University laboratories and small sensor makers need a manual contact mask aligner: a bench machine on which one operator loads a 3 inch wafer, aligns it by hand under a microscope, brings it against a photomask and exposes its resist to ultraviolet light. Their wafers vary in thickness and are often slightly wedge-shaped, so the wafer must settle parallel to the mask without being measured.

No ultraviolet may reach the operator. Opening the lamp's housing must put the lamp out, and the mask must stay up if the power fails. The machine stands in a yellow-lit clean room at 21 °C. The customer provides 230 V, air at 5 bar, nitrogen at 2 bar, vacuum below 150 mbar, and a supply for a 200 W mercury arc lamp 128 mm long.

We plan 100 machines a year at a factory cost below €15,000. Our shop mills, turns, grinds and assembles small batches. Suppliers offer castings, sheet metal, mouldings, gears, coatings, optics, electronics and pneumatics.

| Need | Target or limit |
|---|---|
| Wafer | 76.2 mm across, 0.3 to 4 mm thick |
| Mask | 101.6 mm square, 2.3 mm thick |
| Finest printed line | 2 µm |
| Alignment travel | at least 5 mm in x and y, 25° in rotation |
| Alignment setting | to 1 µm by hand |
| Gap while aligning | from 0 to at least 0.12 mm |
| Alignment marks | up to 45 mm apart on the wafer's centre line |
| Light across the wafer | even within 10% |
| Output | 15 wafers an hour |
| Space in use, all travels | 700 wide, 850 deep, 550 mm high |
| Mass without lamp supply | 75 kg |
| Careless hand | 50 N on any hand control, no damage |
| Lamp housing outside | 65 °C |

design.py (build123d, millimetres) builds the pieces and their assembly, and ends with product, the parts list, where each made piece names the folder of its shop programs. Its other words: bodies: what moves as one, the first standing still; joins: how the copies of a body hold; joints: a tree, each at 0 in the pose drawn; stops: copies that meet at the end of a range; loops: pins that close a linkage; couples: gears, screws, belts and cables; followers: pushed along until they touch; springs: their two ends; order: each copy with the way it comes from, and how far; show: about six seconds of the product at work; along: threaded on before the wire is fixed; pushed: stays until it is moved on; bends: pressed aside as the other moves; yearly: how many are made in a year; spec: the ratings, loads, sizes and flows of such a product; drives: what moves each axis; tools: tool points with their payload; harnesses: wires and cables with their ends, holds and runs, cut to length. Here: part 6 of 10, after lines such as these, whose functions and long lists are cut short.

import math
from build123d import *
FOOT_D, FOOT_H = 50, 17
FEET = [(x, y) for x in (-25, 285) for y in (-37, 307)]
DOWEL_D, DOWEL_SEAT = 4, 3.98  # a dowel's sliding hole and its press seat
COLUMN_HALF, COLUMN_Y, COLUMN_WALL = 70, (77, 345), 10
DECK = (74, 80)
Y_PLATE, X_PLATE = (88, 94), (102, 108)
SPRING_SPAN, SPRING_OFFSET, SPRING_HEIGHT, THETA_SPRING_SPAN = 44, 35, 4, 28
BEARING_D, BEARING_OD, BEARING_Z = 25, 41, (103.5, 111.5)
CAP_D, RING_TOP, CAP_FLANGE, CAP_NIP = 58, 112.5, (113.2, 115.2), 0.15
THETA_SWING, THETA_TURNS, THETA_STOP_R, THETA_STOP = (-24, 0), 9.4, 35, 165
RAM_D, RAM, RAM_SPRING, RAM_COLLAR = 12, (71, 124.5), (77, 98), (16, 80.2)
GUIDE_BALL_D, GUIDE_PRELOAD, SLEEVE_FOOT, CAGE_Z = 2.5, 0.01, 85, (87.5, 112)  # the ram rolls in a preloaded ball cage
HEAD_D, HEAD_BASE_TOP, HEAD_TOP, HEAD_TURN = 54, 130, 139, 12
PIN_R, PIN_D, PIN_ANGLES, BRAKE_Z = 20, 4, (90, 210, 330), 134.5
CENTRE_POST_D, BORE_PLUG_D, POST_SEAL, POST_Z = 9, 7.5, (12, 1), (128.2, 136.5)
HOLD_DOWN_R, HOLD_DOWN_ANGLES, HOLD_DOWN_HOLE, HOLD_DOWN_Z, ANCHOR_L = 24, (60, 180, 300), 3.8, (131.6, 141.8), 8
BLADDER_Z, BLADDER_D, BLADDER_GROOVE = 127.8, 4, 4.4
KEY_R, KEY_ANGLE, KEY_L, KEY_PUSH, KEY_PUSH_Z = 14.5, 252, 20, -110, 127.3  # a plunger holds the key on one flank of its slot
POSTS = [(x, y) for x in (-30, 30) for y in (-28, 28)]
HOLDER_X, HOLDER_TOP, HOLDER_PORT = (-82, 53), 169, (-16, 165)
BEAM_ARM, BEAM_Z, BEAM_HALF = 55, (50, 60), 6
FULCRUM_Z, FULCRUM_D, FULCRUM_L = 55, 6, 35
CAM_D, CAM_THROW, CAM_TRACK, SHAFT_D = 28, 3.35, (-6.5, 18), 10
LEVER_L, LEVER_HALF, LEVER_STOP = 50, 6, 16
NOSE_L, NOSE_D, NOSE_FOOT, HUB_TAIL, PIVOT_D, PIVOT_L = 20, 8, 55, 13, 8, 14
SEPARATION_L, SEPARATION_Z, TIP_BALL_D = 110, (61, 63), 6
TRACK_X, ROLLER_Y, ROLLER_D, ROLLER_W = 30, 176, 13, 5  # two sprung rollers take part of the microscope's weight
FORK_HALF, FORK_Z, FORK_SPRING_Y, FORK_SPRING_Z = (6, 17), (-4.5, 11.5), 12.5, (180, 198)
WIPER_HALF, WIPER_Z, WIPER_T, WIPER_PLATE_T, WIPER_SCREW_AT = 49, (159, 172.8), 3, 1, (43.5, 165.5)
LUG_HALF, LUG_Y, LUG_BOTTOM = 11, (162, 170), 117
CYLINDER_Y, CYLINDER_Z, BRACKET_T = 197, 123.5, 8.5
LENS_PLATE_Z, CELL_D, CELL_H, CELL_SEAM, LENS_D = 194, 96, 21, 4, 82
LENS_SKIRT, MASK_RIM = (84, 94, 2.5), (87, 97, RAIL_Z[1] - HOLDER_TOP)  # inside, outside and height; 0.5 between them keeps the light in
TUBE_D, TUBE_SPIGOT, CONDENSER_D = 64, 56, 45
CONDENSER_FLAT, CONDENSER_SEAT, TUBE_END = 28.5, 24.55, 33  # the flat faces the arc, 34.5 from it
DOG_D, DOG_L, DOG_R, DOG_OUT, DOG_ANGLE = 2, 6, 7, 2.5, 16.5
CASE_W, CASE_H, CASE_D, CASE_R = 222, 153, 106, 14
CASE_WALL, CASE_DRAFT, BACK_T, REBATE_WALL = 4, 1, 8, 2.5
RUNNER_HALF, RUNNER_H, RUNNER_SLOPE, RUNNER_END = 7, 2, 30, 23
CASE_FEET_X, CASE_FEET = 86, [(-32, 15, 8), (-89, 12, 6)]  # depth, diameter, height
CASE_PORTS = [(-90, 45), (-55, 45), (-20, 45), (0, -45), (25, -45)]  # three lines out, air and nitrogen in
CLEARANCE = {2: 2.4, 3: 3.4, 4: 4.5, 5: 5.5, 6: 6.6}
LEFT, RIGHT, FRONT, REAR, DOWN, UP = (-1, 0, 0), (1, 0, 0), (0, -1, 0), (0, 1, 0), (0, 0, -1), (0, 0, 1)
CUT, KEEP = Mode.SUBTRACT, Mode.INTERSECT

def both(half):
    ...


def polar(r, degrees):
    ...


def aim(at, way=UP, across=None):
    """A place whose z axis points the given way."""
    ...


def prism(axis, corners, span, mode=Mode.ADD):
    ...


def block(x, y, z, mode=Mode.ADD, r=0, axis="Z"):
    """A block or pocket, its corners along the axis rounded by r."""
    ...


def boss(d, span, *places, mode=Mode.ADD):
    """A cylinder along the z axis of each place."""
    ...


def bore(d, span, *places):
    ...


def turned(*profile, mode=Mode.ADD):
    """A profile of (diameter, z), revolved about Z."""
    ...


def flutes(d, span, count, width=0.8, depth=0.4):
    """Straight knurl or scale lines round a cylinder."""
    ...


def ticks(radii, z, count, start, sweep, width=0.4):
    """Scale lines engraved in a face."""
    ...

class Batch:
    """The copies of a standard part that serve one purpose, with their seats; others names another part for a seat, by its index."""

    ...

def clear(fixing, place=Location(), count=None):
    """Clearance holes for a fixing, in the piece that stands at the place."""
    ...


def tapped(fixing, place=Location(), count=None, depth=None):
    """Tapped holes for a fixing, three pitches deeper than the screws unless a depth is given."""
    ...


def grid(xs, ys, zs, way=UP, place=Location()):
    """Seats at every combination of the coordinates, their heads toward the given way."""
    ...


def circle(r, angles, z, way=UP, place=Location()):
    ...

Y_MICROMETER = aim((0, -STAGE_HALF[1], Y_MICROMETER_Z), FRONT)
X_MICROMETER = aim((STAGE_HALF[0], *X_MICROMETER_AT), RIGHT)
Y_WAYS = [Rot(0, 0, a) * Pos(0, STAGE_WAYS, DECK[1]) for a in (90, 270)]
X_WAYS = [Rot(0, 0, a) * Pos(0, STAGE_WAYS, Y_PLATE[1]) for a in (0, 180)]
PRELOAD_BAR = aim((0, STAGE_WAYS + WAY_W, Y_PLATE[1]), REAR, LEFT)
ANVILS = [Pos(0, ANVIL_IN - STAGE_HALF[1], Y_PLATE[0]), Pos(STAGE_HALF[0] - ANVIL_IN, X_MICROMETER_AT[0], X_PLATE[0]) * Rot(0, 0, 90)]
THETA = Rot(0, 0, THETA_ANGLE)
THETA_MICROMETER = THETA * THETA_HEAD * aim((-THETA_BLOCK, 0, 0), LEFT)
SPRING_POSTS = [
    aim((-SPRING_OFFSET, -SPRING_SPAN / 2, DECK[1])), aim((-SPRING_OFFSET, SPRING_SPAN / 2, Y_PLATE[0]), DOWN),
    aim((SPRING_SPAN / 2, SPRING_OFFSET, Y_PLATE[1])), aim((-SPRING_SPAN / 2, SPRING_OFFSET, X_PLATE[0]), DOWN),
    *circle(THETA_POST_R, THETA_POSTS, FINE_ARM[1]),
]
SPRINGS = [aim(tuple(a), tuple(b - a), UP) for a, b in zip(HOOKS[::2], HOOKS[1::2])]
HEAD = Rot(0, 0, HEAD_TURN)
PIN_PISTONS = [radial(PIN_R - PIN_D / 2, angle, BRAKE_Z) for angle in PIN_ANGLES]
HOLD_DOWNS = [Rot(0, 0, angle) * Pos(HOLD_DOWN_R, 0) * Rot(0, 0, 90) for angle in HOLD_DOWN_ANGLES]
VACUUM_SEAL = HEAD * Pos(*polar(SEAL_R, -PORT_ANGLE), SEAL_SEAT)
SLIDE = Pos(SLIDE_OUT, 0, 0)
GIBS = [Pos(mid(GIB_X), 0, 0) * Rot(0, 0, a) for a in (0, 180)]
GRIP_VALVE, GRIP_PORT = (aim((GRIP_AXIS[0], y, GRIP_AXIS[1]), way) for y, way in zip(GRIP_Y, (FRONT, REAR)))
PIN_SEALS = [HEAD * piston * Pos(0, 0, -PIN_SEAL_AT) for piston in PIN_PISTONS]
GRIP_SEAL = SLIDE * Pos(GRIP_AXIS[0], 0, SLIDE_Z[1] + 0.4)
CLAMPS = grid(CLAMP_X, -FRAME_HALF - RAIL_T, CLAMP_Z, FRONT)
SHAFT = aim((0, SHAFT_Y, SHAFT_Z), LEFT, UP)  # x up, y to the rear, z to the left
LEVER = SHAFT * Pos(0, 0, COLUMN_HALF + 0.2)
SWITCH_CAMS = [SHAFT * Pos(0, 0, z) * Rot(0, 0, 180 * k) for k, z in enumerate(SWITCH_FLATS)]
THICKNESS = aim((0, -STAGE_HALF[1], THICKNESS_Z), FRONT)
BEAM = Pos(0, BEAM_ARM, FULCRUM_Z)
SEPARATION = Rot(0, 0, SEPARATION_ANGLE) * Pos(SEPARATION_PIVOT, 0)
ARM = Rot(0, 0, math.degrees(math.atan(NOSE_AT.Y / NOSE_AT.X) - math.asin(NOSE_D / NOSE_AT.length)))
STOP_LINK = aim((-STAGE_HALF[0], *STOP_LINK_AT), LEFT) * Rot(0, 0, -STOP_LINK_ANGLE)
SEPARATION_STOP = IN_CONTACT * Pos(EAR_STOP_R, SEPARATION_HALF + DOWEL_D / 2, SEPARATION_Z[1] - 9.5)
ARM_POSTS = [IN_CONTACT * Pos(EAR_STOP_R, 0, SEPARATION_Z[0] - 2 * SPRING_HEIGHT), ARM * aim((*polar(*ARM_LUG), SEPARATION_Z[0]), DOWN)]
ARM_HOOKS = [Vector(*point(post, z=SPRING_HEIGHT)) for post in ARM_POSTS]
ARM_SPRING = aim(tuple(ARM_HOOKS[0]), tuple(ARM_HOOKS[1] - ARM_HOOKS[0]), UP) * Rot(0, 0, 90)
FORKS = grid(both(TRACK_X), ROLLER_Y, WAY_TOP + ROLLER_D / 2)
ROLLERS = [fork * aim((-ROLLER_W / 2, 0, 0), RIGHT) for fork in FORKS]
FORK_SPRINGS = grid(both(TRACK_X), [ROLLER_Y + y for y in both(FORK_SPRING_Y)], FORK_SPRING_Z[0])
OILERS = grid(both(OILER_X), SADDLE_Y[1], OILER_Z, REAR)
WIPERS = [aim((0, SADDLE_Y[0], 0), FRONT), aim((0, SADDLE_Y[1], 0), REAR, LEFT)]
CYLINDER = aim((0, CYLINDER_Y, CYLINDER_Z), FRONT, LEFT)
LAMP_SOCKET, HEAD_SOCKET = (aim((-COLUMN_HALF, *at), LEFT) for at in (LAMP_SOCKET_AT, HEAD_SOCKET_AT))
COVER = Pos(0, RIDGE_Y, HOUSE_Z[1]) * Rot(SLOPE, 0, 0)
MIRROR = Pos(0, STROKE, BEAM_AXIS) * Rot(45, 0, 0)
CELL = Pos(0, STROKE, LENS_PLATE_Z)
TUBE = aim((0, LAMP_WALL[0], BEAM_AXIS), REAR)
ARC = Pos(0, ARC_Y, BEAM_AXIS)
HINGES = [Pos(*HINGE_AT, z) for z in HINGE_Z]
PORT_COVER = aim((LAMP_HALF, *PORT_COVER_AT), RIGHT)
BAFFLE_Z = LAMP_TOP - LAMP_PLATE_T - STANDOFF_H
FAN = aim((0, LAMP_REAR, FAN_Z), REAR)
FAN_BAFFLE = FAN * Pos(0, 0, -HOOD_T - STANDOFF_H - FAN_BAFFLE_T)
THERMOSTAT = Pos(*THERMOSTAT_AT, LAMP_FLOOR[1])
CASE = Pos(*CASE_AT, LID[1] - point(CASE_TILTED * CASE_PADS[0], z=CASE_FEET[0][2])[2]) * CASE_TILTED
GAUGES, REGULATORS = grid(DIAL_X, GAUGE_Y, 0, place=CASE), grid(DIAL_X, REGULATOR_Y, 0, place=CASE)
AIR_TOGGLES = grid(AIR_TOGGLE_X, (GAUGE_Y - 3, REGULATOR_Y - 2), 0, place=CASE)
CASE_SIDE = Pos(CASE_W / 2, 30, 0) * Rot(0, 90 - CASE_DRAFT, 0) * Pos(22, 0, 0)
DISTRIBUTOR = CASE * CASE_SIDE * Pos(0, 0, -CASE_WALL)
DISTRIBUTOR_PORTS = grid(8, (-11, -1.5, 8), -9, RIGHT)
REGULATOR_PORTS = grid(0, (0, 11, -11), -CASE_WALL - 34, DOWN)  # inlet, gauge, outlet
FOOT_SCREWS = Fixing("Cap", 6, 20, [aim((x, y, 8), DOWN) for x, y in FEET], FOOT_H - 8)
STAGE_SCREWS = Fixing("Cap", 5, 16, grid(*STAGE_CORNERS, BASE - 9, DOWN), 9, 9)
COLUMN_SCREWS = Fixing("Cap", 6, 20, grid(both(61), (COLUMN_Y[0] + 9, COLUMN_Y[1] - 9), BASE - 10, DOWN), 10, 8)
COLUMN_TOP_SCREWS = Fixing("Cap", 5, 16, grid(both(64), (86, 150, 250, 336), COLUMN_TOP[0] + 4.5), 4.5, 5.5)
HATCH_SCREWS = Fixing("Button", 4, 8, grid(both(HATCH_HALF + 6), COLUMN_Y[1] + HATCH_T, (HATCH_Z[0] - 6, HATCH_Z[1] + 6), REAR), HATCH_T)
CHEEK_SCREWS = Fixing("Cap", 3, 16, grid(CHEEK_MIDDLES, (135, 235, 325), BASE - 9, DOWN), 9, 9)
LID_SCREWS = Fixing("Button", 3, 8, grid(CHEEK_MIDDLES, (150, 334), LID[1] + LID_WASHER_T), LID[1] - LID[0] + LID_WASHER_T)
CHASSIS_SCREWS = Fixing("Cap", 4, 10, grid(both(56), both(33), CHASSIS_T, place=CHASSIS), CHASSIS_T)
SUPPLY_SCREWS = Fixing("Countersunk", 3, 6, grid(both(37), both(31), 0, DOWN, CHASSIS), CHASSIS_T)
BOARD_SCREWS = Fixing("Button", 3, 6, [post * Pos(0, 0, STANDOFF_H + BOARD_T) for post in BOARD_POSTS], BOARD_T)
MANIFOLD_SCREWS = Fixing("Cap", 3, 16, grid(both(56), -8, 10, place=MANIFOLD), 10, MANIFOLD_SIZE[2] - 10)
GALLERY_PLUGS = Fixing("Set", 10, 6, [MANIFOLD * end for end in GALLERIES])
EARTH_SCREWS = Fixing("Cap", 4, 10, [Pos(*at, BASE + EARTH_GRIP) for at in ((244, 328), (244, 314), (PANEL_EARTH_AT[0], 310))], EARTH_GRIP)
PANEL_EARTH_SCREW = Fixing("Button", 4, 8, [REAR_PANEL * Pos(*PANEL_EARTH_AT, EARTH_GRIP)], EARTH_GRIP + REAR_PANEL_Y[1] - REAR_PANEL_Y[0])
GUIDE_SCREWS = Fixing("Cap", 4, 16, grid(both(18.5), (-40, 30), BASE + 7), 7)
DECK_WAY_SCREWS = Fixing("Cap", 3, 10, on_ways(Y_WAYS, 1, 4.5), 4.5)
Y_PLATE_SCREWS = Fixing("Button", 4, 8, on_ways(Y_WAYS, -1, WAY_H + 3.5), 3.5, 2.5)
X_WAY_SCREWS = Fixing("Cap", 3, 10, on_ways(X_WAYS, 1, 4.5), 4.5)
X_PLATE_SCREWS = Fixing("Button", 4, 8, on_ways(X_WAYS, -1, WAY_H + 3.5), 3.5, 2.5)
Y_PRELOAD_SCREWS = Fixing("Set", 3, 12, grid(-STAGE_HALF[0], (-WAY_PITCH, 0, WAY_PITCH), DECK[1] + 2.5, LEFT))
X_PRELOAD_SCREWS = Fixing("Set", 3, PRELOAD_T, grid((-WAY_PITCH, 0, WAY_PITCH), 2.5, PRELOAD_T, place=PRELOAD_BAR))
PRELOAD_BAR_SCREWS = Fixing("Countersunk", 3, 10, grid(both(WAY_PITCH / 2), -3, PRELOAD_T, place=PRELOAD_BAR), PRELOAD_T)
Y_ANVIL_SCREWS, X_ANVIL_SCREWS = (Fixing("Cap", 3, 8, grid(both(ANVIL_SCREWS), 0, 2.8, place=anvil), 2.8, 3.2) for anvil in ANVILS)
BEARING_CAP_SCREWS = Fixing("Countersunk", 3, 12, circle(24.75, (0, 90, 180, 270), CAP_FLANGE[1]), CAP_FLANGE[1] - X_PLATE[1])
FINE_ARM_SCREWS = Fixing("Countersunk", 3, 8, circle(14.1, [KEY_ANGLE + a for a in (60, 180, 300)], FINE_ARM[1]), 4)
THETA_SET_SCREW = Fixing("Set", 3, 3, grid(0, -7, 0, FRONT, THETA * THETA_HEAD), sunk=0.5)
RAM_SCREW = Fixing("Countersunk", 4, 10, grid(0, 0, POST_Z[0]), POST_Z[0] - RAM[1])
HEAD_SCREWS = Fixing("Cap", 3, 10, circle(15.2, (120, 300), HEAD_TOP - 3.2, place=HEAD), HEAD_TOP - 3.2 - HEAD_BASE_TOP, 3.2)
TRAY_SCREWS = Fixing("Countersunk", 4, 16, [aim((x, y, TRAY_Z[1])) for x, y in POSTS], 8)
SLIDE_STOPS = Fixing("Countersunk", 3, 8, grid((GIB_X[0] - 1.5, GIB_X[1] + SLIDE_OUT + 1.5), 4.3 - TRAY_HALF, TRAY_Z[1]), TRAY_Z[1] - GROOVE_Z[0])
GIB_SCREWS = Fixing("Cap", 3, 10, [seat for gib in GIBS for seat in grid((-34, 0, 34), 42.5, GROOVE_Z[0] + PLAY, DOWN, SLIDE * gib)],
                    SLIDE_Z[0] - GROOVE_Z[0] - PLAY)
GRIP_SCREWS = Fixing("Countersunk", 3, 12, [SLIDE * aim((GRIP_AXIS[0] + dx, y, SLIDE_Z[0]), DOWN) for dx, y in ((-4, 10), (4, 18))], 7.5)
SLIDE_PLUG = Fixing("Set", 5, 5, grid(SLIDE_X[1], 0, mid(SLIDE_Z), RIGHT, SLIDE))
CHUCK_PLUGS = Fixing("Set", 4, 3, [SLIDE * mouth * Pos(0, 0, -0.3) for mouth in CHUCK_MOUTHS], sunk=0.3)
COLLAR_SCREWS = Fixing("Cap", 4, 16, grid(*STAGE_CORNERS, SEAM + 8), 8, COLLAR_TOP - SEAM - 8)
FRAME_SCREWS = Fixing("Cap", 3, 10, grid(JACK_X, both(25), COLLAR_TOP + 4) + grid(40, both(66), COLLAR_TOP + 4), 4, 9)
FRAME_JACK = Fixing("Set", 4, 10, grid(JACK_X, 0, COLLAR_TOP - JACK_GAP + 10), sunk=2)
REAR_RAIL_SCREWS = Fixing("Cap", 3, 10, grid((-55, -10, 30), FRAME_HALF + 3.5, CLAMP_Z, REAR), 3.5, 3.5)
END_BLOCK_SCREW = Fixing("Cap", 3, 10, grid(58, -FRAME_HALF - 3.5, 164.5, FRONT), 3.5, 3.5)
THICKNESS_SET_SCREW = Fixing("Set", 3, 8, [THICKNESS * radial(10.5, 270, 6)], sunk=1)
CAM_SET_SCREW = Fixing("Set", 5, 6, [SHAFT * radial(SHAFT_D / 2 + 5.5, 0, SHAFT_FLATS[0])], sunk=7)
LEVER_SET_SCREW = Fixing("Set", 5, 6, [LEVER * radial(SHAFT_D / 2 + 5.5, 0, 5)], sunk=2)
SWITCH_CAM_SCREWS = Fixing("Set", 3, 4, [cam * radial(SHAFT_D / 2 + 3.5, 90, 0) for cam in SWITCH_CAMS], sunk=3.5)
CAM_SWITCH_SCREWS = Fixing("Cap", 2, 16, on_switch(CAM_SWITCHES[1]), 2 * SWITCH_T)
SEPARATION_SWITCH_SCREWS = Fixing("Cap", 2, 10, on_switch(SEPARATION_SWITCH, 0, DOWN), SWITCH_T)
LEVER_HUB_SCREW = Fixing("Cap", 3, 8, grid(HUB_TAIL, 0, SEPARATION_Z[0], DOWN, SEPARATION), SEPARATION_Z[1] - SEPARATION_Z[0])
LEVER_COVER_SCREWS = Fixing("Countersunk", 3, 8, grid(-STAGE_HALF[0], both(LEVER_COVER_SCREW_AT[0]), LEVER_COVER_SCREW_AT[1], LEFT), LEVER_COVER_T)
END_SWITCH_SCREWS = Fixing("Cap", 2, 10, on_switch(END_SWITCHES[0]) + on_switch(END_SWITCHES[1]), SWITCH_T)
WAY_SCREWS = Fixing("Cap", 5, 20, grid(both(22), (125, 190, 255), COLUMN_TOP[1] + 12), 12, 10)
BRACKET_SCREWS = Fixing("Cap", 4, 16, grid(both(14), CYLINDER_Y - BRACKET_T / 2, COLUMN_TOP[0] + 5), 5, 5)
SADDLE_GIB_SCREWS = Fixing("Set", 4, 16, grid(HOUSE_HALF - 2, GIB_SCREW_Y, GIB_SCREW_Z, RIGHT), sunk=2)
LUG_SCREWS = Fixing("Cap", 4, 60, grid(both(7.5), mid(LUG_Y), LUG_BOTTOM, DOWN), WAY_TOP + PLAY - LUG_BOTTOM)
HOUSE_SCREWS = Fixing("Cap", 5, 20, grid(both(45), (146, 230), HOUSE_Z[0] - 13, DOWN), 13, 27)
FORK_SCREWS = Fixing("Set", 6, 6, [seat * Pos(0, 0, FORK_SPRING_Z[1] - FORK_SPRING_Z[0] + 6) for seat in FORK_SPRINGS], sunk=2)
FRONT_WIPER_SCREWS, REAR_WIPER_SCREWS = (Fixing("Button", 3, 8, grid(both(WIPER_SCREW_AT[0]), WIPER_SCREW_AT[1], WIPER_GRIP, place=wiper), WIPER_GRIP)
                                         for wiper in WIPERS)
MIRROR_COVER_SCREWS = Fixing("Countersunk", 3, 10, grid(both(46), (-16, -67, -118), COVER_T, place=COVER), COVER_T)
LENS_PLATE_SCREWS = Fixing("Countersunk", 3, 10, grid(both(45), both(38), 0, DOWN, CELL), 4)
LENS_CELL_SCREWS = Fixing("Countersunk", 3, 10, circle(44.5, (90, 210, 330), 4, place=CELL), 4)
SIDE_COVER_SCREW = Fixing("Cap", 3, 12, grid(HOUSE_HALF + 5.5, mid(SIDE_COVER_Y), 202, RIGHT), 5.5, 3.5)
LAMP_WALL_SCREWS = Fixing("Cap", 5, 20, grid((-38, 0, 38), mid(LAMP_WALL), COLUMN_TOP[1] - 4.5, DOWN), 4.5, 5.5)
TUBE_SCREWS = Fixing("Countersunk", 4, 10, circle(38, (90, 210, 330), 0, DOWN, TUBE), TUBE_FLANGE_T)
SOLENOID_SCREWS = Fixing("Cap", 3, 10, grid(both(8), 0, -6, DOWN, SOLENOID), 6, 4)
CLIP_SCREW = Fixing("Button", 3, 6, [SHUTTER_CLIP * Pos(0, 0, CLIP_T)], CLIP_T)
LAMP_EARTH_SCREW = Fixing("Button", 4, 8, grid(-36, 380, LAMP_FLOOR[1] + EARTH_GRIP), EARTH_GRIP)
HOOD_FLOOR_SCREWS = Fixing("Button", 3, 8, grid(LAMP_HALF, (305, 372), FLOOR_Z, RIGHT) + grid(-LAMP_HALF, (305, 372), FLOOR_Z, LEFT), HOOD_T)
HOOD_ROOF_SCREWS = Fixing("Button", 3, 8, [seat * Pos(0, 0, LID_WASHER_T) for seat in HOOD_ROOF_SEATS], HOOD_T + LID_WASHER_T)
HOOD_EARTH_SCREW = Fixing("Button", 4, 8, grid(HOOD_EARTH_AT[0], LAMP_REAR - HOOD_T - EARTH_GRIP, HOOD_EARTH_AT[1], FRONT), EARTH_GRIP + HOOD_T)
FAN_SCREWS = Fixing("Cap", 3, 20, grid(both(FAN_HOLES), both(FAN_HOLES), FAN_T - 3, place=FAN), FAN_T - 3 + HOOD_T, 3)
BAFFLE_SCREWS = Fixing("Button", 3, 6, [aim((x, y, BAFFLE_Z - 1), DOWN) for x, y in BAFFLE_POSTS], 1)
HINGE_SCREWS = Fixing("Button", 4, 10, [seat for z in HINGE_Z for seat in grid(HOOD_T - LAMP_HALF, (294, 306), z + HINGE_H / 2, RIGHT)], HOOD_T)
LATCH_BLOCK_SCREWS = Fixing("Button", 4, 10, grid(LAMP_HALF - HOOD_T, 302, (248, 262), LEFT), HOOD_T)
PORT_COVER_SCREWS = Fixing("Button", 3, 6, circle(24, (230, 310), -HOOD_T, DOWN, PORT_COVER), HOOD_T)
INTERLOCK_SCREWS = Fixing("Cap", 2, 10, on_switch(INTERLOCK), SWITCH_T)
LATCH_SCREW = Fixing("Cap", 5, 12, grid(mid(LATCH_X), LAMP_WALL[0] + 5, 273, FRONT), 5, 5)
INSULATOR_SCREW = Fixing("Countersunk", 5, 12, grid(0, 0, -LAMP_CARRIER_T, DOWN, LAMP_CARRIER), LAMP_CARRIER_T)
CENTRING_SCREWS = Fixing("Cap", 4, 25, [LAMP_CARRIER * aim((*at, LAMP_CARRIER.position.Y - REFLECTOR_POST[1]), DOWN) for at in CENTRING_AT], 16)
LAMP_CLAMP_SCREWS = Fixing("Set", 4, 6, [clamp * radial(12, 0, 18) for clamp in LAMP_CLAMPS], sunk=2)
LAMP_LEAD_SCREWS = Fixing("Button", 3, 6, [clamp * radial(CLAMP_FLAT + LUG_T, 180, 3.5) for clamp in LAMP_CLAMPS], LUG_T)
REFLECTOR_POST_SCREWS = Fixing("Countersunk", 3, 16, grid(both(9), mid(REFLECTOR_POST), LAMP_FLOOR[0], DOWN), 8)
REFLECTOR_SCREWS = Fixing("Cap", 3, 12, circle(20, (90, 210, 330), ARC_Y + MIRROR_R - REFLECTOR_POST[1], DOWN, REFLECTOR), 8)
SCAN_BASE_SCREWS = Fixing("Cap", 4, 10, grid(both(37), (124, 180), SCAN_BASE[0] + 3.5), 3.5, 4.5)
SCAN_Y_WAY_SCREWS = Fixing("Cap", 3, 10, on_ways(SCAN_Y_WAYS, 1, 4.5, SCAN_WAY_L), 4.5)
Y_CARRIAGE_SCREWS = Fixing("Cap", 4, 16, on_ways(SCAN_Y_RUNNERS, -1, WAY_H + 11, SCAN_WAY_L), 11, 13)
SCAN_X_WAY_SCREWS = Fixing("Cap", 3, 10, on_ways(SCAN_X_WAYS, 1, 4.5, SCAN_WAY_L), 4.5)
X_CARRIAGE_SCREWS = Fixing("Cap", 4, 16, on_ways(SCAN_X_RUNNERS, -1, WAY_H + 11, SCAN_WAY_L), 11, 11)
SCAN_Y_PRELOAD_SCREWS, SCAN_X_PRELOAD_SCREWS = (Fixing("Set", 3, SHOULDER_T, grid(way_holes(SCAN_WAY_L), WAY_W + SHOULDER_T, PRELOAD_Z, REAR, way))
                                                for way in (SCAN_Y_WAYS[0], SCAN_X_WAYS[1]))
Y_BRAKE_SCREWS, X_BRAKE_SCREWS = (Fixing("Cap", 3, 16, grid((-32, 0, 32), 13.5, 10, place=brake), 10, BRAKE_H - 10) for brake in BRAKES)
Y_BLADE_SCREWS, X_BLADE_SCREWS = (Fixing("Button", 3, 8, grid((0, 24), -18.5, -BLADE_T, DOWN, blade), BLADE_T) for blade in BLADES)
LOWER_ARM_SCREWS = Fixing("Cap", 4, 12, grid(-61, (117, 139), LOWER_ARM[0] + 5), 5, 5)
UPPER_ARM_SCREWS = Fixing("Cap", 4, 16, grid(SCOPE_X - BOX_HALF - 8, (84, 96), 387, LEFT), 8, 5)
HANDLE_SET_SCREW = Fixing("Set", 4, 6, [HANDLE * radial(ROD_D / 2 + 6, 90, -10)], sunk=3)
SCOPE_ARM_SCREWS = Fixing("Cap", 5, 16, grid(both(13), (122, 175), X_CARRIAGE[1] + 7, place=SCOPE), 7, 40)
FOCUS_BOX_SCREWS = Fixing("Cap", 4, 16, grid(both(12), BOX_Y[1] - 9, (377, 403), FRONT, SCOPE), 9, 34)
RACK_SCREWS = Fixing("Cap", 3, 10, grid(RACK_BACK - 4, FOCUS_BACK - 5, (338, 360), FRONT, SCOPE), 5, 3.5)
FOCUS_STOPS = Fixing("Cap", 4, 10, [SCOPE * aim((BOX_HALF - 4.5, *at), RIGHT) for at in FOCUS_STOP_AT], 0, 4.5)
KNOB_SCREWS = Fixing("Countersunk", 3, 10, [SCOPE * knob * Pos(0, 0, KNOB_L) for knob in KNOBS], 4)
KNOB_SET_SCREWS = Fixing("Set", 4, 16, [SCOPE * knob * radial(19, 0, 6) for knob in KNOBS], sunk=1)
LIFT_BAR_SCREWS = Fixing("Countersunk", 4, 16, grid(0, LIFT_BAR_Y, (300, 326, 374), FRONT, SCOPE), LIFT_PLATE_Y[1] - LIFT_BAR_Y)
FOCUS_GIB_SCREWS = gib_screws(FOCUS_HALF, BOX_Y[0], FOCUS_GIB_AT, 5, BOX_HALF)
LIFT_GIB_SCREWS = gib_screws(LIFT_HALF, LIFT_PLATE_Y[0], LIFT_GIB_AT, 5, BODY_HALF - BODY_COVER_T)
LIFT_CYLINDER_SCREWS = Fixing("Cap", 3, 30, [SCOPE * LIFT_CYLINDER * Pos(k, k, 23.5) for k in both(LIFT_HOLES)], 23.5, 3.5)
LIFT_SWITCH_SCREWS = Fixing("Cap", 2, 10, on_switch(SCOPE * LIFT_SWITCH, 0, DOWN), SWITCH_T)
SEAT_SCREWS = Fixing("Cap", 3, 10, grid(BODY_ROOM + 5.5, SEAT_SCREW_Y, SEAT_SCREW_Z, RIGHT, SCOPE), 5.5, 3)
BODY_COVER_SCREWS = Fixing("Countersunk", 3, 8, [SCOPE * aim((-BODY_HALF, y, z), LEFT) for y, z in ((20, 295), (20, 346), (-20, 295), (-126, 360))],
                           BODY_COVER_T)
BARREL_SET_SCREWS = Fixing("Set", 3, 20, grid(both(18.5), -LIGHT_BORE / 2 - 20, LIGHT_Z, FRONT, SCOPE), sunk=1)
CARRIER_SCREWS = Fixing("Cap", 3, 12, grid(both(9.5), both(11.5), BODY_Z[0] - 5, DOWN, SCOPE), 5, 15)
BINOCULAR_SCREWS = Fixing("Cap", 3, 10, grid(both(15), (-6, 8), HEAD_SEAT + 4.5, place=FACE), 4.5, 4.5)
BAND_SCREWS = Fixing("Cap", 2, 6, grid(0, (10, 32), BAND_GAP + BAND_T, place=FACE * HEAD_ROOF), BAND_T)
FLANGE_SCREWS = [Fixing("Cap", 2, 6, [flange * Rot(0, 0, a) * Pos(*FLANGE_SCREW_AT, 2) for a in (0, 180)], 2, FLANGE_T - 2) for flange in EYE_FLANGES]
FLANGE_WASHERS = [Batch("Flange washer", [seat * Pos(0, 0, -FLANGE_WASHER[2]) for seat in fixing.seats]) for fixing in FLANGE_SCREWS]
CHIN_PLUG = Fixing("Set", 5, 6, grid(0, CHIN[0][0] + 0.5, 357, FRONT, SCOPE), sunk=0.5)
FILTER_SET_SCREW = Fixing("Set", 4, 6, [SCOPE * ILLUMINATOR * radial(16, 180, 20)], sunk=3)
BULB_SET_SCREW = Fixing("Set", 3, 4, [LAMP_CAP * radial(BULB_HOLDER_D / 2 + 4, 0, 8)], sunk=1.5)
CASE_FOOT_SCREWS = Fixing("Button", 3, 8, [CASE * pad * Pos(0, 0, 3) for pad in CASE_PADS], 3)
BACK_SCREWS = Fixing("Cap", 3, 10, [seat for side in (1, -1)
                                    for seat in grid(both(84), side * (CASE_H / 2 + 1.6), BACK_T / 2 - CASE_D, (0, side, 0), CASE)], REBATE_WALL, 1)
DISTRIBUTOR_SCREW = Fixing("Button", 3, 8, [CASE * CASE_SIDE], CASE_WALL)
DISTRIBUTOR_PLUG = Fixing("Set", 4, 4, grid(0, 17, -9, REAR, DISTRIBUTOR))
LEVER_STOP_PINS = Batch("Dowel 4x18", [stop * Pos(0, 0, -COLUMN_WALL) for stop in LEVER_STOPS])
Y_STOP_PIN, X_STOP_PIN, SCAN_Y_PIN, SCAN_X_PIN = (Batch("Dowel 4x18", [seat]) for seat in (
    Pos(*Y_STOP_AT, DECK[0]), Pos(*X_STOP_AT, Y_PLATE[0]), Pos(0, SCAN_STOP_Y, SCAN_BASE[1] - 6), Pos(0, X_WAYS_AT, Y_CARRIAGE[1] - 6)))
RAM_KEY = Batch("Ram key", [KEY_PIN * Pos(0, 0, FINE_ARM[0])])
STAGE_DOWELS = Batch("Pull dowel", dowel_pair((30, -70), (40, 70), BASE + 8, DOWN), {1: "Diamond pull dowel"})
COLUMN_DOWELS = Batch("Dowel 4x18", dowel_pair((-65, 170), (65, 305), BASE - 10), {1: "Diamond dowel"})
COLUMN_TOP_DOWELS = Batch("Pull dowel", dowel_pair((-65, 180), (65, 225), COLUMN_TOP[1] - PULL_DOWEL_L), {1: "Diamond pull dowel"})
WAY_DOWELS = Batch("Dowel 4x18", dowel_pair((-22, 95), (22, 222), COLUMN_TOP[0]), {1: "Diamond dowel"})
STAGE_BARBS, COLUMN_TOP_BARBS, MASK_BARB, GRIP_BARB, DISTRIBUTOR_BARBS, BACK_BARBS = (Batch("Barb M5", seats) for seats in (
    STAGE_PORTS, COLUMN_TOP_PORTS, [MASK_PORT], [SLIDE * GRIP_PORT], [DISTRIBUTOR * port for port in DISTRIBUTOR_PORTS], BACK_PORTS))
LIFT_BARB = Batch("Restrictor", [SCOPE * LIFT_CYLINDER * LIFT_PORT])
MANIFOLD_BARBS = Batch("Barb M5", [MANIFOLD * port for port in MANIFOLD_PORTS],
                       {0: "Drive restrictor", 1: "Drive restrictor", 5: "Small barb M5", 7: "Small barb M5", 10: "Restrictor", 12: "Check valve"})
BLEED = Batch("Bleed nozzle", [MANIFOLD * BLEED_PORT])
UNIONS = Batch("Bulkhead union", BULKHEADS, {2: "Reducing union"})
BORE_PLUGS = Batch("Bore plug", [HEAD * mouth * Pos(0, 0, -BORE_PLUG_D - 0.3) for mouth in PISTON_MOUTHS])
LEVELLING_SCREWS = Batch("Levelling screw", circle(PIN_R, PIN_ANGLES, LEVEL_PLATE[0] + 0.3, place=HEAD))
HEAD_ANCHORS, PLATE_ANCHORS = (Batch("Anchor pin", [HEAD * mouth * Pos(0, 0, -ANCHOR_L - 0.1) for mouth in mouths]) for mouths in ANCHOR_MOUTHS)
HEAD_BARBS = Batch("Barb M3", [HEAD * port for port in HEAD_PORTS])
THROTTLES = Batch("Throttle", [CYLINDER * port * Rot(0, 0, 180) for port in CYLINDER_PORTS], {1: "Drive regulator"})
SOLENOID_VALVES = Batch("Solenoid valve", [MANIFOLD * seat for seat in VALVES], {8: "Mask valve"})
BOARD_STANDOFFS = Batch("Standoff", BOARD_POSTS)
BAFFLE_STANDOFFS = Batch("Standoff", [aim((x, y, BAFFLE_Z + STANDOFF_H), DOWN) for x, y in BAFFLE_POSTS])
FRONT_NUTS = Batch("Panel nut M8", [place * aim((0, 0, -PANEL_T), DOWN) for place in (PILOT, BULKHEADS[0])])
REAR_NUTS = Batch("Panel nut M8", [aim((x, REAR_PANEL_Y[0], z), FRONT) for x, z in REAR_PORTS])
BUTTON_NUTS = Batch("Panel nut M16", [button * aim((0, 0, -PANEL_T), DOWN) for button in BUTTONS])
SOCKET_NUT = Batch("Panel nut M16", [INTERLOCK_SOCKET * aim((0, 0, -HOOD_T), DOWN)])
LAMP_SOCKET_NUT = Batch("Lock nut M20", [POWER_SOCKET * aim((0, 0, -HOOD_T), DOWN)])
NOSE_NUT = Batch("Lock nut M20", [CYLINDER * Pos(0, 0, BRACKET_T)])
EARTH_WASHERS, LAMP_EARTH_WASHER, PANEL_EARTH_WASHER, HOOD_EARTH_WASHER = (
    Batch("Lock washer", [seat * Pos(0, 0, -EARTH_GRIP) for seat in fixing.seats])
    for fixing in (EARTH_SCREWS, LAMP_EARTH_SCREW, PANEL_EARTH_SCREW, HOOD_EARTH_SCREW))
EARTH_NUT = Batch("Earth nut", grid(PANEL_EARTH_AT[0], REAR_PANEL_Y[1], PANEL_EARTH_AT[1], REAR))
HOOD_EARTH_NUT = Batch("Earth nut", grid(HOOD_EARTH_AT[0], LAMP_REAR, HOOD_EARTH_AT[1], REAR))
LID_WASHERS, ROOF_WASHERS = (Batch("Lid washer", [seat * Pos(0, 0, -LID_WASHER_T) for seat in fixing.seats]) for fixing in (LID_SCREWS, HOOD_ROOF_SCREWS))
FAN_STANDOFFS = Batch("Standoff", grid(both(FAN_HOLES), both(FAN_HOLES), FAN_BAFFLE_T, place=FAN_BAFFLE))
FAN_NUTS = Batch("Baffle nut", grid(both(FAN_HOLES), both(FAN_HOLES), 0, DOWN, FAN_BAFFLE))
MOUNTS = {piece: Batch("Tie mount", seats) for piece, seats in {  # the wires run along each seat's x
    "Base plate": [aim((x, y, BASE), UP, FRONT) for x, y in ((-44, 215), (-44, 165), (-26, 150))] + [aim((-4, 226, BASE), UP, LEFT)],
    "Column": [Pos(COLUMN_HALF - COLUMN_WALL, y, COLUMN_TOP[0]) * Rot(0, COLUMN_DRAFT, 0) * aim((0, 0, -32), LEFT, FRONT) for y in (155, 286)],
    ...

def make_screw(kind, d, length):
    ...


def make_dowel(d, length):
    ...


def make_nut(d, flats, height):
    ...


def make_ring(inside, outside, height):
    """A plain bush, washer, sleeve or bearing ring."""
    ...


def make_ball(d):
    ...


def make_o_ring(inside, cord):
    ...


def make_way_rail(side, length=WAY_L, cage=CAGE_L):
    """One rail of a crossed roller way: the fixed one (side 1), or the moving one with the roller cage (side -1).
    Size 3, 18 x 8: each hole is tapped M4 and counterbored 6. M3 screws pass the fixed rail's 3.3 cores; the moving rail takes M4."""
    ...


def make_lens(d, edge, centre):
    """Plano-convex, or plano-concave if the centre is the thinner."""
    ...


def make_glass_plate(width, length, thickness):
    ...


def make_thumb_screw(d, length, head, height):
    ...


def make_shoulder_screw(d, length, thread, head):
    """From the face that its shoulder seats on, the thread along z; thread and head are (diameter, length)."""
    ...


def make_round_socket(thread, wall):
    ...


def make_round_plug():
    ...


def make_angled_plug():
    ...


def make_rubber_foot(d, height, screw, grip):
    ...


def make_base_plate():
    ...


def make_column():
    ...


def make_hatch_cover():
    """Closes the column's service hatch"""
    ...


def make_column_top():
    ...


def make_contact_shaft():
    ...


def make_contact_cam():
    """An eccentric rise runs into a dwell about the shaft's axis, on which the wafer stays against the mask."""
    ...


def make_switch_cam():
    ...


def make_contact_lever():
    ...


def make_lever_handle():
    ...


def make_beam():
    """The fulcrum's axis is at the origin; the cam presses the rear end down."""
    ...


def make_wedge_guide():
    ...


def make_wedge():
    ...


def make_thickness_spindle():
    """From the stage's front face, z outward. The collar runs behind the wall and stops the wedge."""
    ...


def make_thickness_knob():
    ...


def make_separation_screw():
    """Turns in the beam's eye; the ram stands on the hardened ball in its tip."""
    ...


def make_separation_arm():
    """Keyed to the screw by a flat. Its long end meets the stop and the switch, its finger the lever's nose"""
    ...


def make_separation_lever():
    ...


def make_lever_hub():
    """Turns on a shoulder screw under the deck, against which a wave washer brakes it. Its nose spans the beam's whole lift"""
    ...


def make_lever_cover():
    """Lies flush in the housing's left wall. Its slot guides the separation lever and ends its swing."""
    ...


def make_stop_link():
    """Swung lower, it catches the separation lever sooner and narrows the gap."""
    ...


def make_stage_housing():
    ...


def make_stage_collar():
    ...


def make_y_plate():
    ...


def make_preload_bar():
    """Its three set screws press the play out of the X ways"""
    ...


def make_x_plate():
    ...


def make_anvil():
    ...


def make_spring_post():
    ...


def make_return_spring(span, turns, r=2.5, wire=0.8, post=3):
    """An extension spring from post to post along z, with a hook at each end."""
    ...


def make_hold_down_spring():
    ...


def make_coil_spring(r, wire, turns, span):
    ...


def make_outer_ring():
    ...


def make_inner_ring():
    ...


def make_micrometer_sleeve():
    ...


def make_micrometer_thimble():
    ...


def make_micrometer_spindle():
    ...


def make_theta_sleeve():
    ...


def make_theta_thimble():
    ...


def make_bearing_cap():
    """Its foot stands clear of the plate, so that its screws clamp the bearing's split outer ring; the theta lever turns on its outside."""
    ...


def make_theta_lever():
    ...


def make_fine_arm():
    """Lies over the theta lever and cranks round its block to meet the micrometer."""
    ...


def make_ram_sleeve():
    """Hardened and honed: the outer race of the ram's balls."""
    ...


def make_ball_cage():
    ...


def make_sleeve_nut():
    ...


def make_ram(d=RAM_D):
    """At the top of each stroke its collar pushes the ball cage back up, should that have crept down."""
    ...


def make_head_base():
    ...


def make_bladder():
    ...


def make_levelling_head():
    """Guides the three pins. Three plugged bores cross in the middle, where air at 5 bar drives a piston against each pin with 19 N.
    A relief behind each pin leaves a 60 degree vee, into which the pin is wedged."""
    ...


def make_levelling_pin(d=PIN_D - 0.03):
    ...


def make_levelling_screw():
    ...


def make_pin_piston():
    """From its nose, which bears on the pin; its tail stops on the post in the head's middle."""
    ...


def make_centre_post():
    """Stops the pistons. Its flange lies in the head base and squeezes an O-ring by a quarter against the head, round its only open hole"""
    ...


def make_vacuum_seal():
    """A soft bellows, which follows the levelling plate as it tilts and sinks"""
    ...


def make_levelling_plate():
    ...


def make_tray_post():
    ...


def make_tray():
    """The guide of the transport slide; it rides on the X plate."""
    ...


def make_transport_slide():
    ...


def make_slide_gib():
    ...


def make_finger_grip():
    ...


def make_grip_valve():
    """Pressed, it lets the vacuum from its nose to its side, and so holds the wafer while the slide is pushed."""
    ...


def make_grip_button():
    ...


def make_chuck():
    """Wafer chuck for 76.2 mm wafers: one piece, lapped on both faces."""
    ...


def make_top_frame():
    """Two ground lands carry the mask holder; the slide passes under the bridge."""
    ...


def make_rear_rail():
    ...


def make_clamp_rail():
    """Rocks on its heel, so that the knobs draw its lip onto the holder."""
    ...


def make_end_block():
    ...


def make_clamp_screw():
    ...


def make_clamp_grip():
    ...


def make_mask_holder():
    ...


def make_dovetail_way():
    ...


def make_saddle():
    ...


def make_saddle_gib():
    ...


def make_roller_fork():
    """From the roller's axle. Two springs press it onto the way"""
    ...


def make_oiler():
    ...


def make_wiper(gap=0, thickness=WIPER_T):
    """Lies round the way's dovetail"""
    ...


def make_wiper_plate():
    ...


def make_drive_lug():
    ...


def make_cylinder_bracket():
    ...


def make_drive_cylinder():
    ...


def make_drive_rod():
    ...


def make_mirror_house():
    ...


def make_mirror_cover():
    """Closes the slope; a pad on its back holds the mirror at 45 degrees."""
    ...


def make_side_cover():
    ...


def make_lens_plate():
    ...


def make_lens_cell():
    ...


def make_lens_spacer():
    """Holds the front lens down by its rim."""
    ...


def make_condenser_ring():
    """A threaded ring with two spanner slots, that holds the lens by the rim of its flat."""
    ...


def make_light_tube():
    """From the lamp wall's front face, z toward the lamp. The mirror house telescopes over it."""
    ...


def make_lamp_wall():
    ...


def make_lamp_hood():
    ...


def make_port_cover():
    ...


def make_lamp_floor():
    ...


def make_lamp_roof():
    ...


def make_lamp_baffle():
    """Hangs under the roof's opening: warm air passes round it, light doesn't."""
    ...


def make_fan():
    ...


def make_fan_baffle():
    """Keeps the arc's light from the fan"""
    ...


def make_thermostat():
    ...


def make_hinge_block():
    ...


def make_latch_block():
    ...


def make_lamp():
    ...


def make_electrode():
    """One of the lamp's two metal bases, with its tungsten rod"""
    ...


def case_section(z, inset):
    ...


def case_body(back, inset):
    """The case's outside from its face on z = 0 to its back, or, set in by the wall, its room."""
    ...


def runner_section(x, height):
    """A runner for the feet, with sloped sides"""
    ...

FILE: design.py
def make_case():
    with BuildPart() as case:
        add(case_body(-CASE_D, 0))
        add(case_body(-CASE_D, CASE_WALL), mode=CUT)
        extrude(case_section(BACK_T - CASE_D, REBATE_WALL), amount=-BACK_T, mode=CUT)  # a milled rebate seats the back
        for x in both(CASE_FEET_X):
            prism("Z", runner_section(x, RUNNER_H), (-CASE_D, -RUNNER_END))
        for d, places in ((40.5, GAUGES), (28.5, REGULATORS), (10.2, AIR_TOGGLES)):
            bore(d, (-CASE_WALL, 0), *[CASE.inverse() * place for place in places])
        tapped(CASE_FOOT_SCREWS, CASE)
        clear(BACK_SCREWS, CASE)
        bore(CLEARANCE[3], (-CASE_WALL - 1, 1), CASE_SIDE)
    return case.part


def make_case_back():
    with BuildPart() as back:
        extrude(case_section(BACK_T - CASE_D, REBATE_WALL + 0.2), amount=-BACK_T)
        bore(5, (-CASE_D, BACK_T - CASE_D), *[Pos(*at) for at in CASE_PORTS])
        tapped(BACK_SCREWS, CASE)
    return back.part


def make_distributor():
    """Shares the incoming air between two regulators"""
    with BuildPart() as tee:
        block(both(8), both(17), (-14, 0))
        bore(3, (-30, 0), aim((0, 17, -9), REAR))
        bore(5, (-5, 0), *DISTRIBUTOR_PORTS)
        bore(2.5, (-8, 0), *DISTRIBUTOR_PORTS)
        tapped(DISTRIBUTOR_SCREW, DISTRIBUTOR)
        tapped(DISTRIBUTOR_PLUG, DISTRIBUTOR, depth=6.5)
    return tee.part


def make_gauge():
    """A 40 mm panel gauge; a ring nut on its case holds it."""
    with BuildPart() as case:
        turned((0, -42), (2.8, -42), (2.8, -35), (9.7, -35), (9.7, -24), (40, -24), (40, 0), (44, 0), (43.5, 3.5, 1), (39, 3.5), (39, -3), (0, -3))
    return case.part


def make_gauge_dial():
    with BuildPart() as dial:
        boss(39, (-3, 0))
        bore(1.5, (-3, 0))
        ticks((14.5, 18), 0, 21, -45, 270)
    return dial.part


def make_gauge_needle():
    with BuildPart() as needle:
        prism("Z", [(-8, -1.2), (16, -0.3), (16, 0.3), (-8, 1.2)], (0.6, 1))
        boss(4, (0.3, 1.3))
        boss(1.5, (-3, 0.3))
    return needle.part


def make_gauge_window():
    with BuildPart() as window:
        boss(39, (2, 3))
    return window.part


def make_regulator():
    with BuildPart() as body:
        block(both(18), both(18), (-CASE_WALL - 34, -CASE_WALL), r=5)
        boss(28, (-CASE_WALL, 5))
        bore(8.05, (-10, 5))
        boss(2.8, (0, 6), *REGULATOR_PORTS)
    return body.part


def make_regulator_knob():
    with BuildPart() as knob:
        turned((0, -9.95), (8, -9.95), (8, 5.1), (25, 5.1), (25, 11), (23.5, 22, 2), (0, 22))
        flutes(25, (12, 22), 16, 1.6, 1.2)
    return knob.part


def each(places, piece):
    return [place * piece for place in places]

def batches(name, piece):
    return each(Batch.seats_of[name], piece)


def screws(kind, d, length):
    return batches(f"{kind} screw M{d}x{length}", make_screw(kind, d, length))


def raised(places, z):
    return [place * Pos(0, 0, z) for place in places]


if __name__ == "__main__":
    assembly = Compound(children=[
        Location() * make_base_plate(),  # Base plate-1
        *each([aim((x, y, FOOT_H), DOWN) for x, y in FEET], make_rubber_foot(FOOT_D, FOOT_H, 6, FOOT_SCREWS.grip)),  # Foot
        Location() * make_column(),  # Column-1
        Location() * make_hatch_cover(),  # Hatch cover-1
        Location() * make_column_top(),  # Column top-1
        LAMP_SOCKET * make_round_socket(12, COLUMN_WALL),  # Illuminator socket-1
        LAMP_SOCKET * make_round_plug(),  # Illuminator plug-1
        HEAD_SOCKET * make_round_socket(12, COLUMN_WALL),  # Head socket-1
        HEAD_SOCKET * make_angled_plug(),  # Head plug-1

        *each(grid(0, 0, (COLUMN_HALF - COLUMN_WALL, -COLUMN_HALF), place=SHAFT), make_ring(SHAFT_D, 14, COLUMN_WALL)),  # Shaft bush
        SHAFT * make_contact_shaft(),  # Contact shaft-1
        SHAFT * make_contact_cam(),  # Contact cam-1
        *each(SWITCH_CAMS, make_switch_cam()),  # Switch cam
        LEVER * make_contact_lever(),  # Contact lever-1
        LEVER * Pos(0, -LEVER_L, 10) * make_lever_handle(),  # Lever handle-1
        Location() * make_wedge_guide(),  # Wedge guide-1
        Location() * make_wedge(),  # Wedge-1
        THICKNESS * make_thickness_spindle(),  # Thickness spindle-1
        THICKNESS * make_thickness_knob(),  # Thickness knob-1
        THICKNESS * Pos(0, 7, 12) * make_thumb_screw(3, 12, 8, 6),  # Thickness lock-1
        aim((-FULCRUM_L / 2, BEAM_ARM, FULCRUM_Z), RIGHT) * make_dowel(FULCRUM_D, FULCRUM_L),  # Fulcrum-1
        BEAM * make_beam(),  # Beam-1
        SEPARATION_STOP * make_dowel(4, 10),  # Separation stop-1
        ARM * make_separation_screw(),  # Separation screw-1
        Pos(0, 0, RAM[0] - TIP_BALL_D / 2) * make_ball(TIP_BALL_D),  # Tip ball-1
        SEPARATION * Pos(0, 0, SEPARATION_Z[0]) * make_separation_lever(),  # Separation lever-1
        SEPARATION * make_lever_hub(),  # Lever hub-1
        SEPARATION * Pos(0, 0, DECK[0]) * make_shoulder_screw(PIVOT_D, PIVOT_L, (6, 6), (15, 4)),  # Lever pivot screw-1
        SEPARATION * Pos(0, 0, DECK[0] - PIVOT_L) * make_ring(8.4, 15, SEPARATION_Z[0] - DECK[0] + PIVOT_L),  # Lever wave washer-1
        Location() * make_lever_cover(),  # Lever cover-1
        ARM * Pos(0, 0, SEPARATION_Z[0]) * make_separation_arm(),  # Separation arm-1
        ARM_SPRING * make_return_spring((ARM_HOOKS[1] - ARM_HOOKS[0]).length, 22, wire=0.6),  # Separation spring-1
        Pos(0, 0, SEPARATION_Z[1]) * make_nut(10, 16, 5),  # Separation nut-1
        STOP_LINK * make_stop_link(),  # Stop link-1
        STOP_LINK * Pos(0, 0, 2) * make_thumb_screw(4, 10, 16, 10),  # Stop link screw-1

        Location() * make_stage_housing(),  # Stage housing-1
        Location() * make_stage_collar(),  # Stage collar-1
        *each(Y_WAYS + X_WAYS, make_way_rail(1)),  # Fixed rail
        *each(Y_WAYS + X_WAYS, make_way_rail(-1)),  # Moving rail
        Location() * make_y_plate(),  # Y plate-1
        PRELOAD_BAR * make_preload_bar(),  # Preload bar-1
        Location() * make_x_plate(),  # X plate-1
        *each(ANVILS, make_anvil()),  # Anvil
        *each(SPRING_POSTS + ARM_POSTS, make_spring_post()),  # Spring post
        *each(SPRINGS[:2], make_return_spring(SPRING_SPAN, 25)),  # Return spring
        SPRINGS[2] * make_return_spring(THETA_SPRING_SPAN, 17),  # Theta spring-1
        *each((Y_MICROMETER, X_MICROMETER), make_micrometer_sleeve()),  # Micrometer sleeve
        *each((Y_MICROMETER, X_MICROMETER), make_micrometer_thimble()),  # Micrometer thimble
        *each((Y_MICROMETER, X_MICROMETER), make_micrometer_spindle()),  # Micrometer spindle
        Pos(0, 0, BEARING_Z[0]) * make_outer_ring(),  # Theta bearing outer ring-1
        Pos(0, 0, BEARING_Z[0]) * make_inner_ring(),  # Theta bearing inner ring-1
        Location() * make_bearing_cap(),  # Bearing cap-1
        THETA * make_theta_lever(),  # Theta lever-1
        Pos(0, 0, RING_TOP) * make_ring(CAP_D + 0.5, 65.5, CAP_FLANGE[0] - RING_TOP),  # Theta wave washer-1
        Pos(*polar(THETA_STOP_R, THETA_STOP), X_PLATE[0]) * make_dowel(4, 10),  # Theta stop pin-1
        THETA_MICROMETER * make_theta_sleeve(),  # Theta micrometer sleeve-1
        THETA_MICROMETER * make_theta_thimble(),  # Theta micrometer thimble-1
        THETA * make_fine_arm(),  # Fine arm-1
        Location() * make_ram_sleeve(),  # Ram sleeve-1
        Pos(0, 0, BEARING_Z[0] - 4) * make_sleeve_nut(),  # Sleeve nut-1
        Pos(0, 0, CAGE_Z[0]) * make_ball_cage(),  # Ball cage-1
        Location() * make_ram(),  # Ram-1
        Pos(0, 0, RAM_SPRING[0]) * make_coil_spring(11.6, 1.2, 4, RAM_SPRING),  # Ram spring-1
        HEAD * make_head_base(),  # Head base-1
        HEAD * Pos(0, 0, BLADDER_Z) * make_bladder(),  # Bladder-1
        HEAD * make_levelling_head(),  # Levelling head-1
        *each(circle(PIN_R, PIN_ANGLES, BLADDER_Z + BLADDER_D / 2, place=HEAD), make_levelling_pin()),  # Levelling pin
        *each([HEAD * piston for piston in PIN_PISTONS], make_pin_piston()),  # Pin piston
        Location() * make_centre_post(),  # Centre post-1
        Pos(0, 0, HEAD_BASE_TOP - 0.375 * POST_SEAL[1]) * make_o_ring(*POST_SEAL),  # O-ring 12x1-1
        *batches("Bore plug", make_dowel(BORE_PLUG_D, BORE_PLUG_D)),  # Bore plug
        *batches("Levelling screw", make_levelling_screw()),  # Levelling screw
        *batches("Ram key", make_dowel(DOWEL_D, KEY_L)),  # Ram key
        *batches("Anchor pin", make_dowel(DOG_D, ANCHOR_L)),  # Anchor pin
        *each([HEAD * seat for seat in raised(HOLD_DOWNS, HOLD_DOWN_Z[0])], make_hold_down_spring()),  # Hold-down spring
        *each(PIN_SEALS, make_o_ring(5, 1)),  # O-ring 5x1
        GRIP_SEAL * make_o_ring(3.5, 1),  # O-ring 3.5x1-1
        VACUUM_SEAL * make_vacuum_seal(),  # Vacuum seal-1
        HEAD * make_levelling_plate(),  # Levelling plate-1
        *each([Pos(*at, X_PLATE[1]) for at in POSTS], make_tray_post()),  # Tray post
        Location() * make_tray(),  # Tray-1
        SLIDE * make_transport_slide(),  # Transport slide-1
        *each([SLIDE * gib for gib in GIBS], make_slide_gib()),  # Slide gib
        SLIDE * make_finger_grip(),  # Finger grip-1
        SLIDE * GRIP_VALVE * make_grip_valve(),  # Grip valve-1
        SLIDE * GRIP_VALVE * make_grip_button(),  # Grip button-1
        SLIDE * make_chuck(),  # Chuck-1
        Location() * make_top_frame(),  # Top frame-1
        Location() * make_rear_rail(),  # Rear rail-1
        Location() * make_clamp_rail(),  # Clamp rail-1
        Location() * make_end_block(),  # End block-1
        *each(CLAMPS, make_clamp_screw()),  # Clamp screw
        *each(CLAMPS, make_clamp_grip()),  # Clamp grip
        Location() * make_mask_holder(),  # Mask holder-1
        Pos(0, 0, HOLDER_TOP) * make_ring(*MASK_RIM),  # Mask rim-1

        Location() * make_dovetail_way(),  # Dovetail way-1
        Location() * make_saddle(),  # Saddle-1
        Location() * make_saddle_gib(),  # Saddle gib-1
        *each(FORKS, make_roller_fork()),  # Roller fork
        *each(raised(ROLLERS, ROLLER_W / 2 - FORK_HALF[0]), make_dowel(4, 2 * FORK_HALF[0])),  # Roller axle
        *each(ROLLERS, make_ring(4, 6.9, ROLLER_W)),  # Roller inner ring
        *each(ROLLERS, make_ring(7, ROLLER_D, ROLLER_W)),  # Roller outer ring
        *each(FORK_SPRINGS, make_coil_spring(2.1, 0.8, 9, FORK_SPRING_Z)),  # Roller spring
        *each(OILERS, make_oiler()),  # Oiler
        *each(WIPERS, make_wiper()),  # Wiper
        *each(raised(WIPERS, WIPER_T), make_wiper_plate()),  # Wiper plate
        Location() * make_drive_lug(),  # Drive lug-1
        CYLINDER * make_cylinder_bracket(),  # Cylinder bracket-1
        CYLINDER * make_drive_cylinder(),  # Drive cylinder-1
        CYLINDER * make_drive_rod(),  # Drive rod-1
        *each(grid(0, (LUG_Y[1] + 4, LUG_Y[0]), CYLINDER_Z, FRONT), make_nut(8, 13, 4)),  # Rod nut
        Location() * make_mirror_house(),  # Mirror house-1
        COVER * make_mirror_cover(),  # Mirror cover-1
        MIRROR * Pos(0, 3) * make_glass_plate(84, 110, 3),  # Turning mirror-1
        Location() * make_side_cover(),  # Side cover-1
        CELL * make_lens_plate(),  # Lens plate-1
        CELL * make_lens_cell(),  # Lens cell-1
        CELL * Pos(0, 0, -CELL_H - LENS_SKIRT[2]) * make_ring(*LENS_SKIRT),  # Lens skirt-1
        CELL * Pos(0, 0, 2 - CELL_H) * make_lens(LENS_D, 3, 6.5),  # Front lens-1
        CELL * make_lens_spacer(),  # Lens spacer-1
        TUBE * make_light_tube(),  # Light tube-1
        TUBE * aim((0, 0, CONDENSER_FLAT), DOWN) * make_lens(CONDENSER_D, 2.5, 12),  # Condenser lens-1
        TUBE * Pos(0, 0, CONDENSER_FLAT) * make_condenser_ring(),  # Condenser ring-1

        Location() * make_lamp_wall(),  # Lamp wall-1
        Location() * make_lamp_hood(),  # Lamp hood-1
        Location() * make_lamp_floor(),  # Lamp floor-1
        Location() * make_lamp_roof(),  # Lamp roof-1
        Pos(0, 0, BAFFLE_Z) * make_lamp_baffle(),  # Lamp baffle-1
        PORT_COVER * make_port_cover(),  # Port cover-1
        FAN * make_fan(),  # Lamp fan-1
        FAN_BAFFLE * make_fan_baffle(),  # Fan baffle-1
        THERMOSTAT * make_thermostat(),  # Thermostat-1
        *each(HINGES, make_hinge_block()),  # Hinge block
        *each(raised(HINGES, -8), make_dowel(5, 30)),  # Hinge pin
        Location() * make_latch_block(),  # Latch block-1
        ARC * make_lamp(),  # Mercury lamp-1
        *each([ARC, ARC * Rot(180, 0, 0)], make_electrode()),  # Electrode
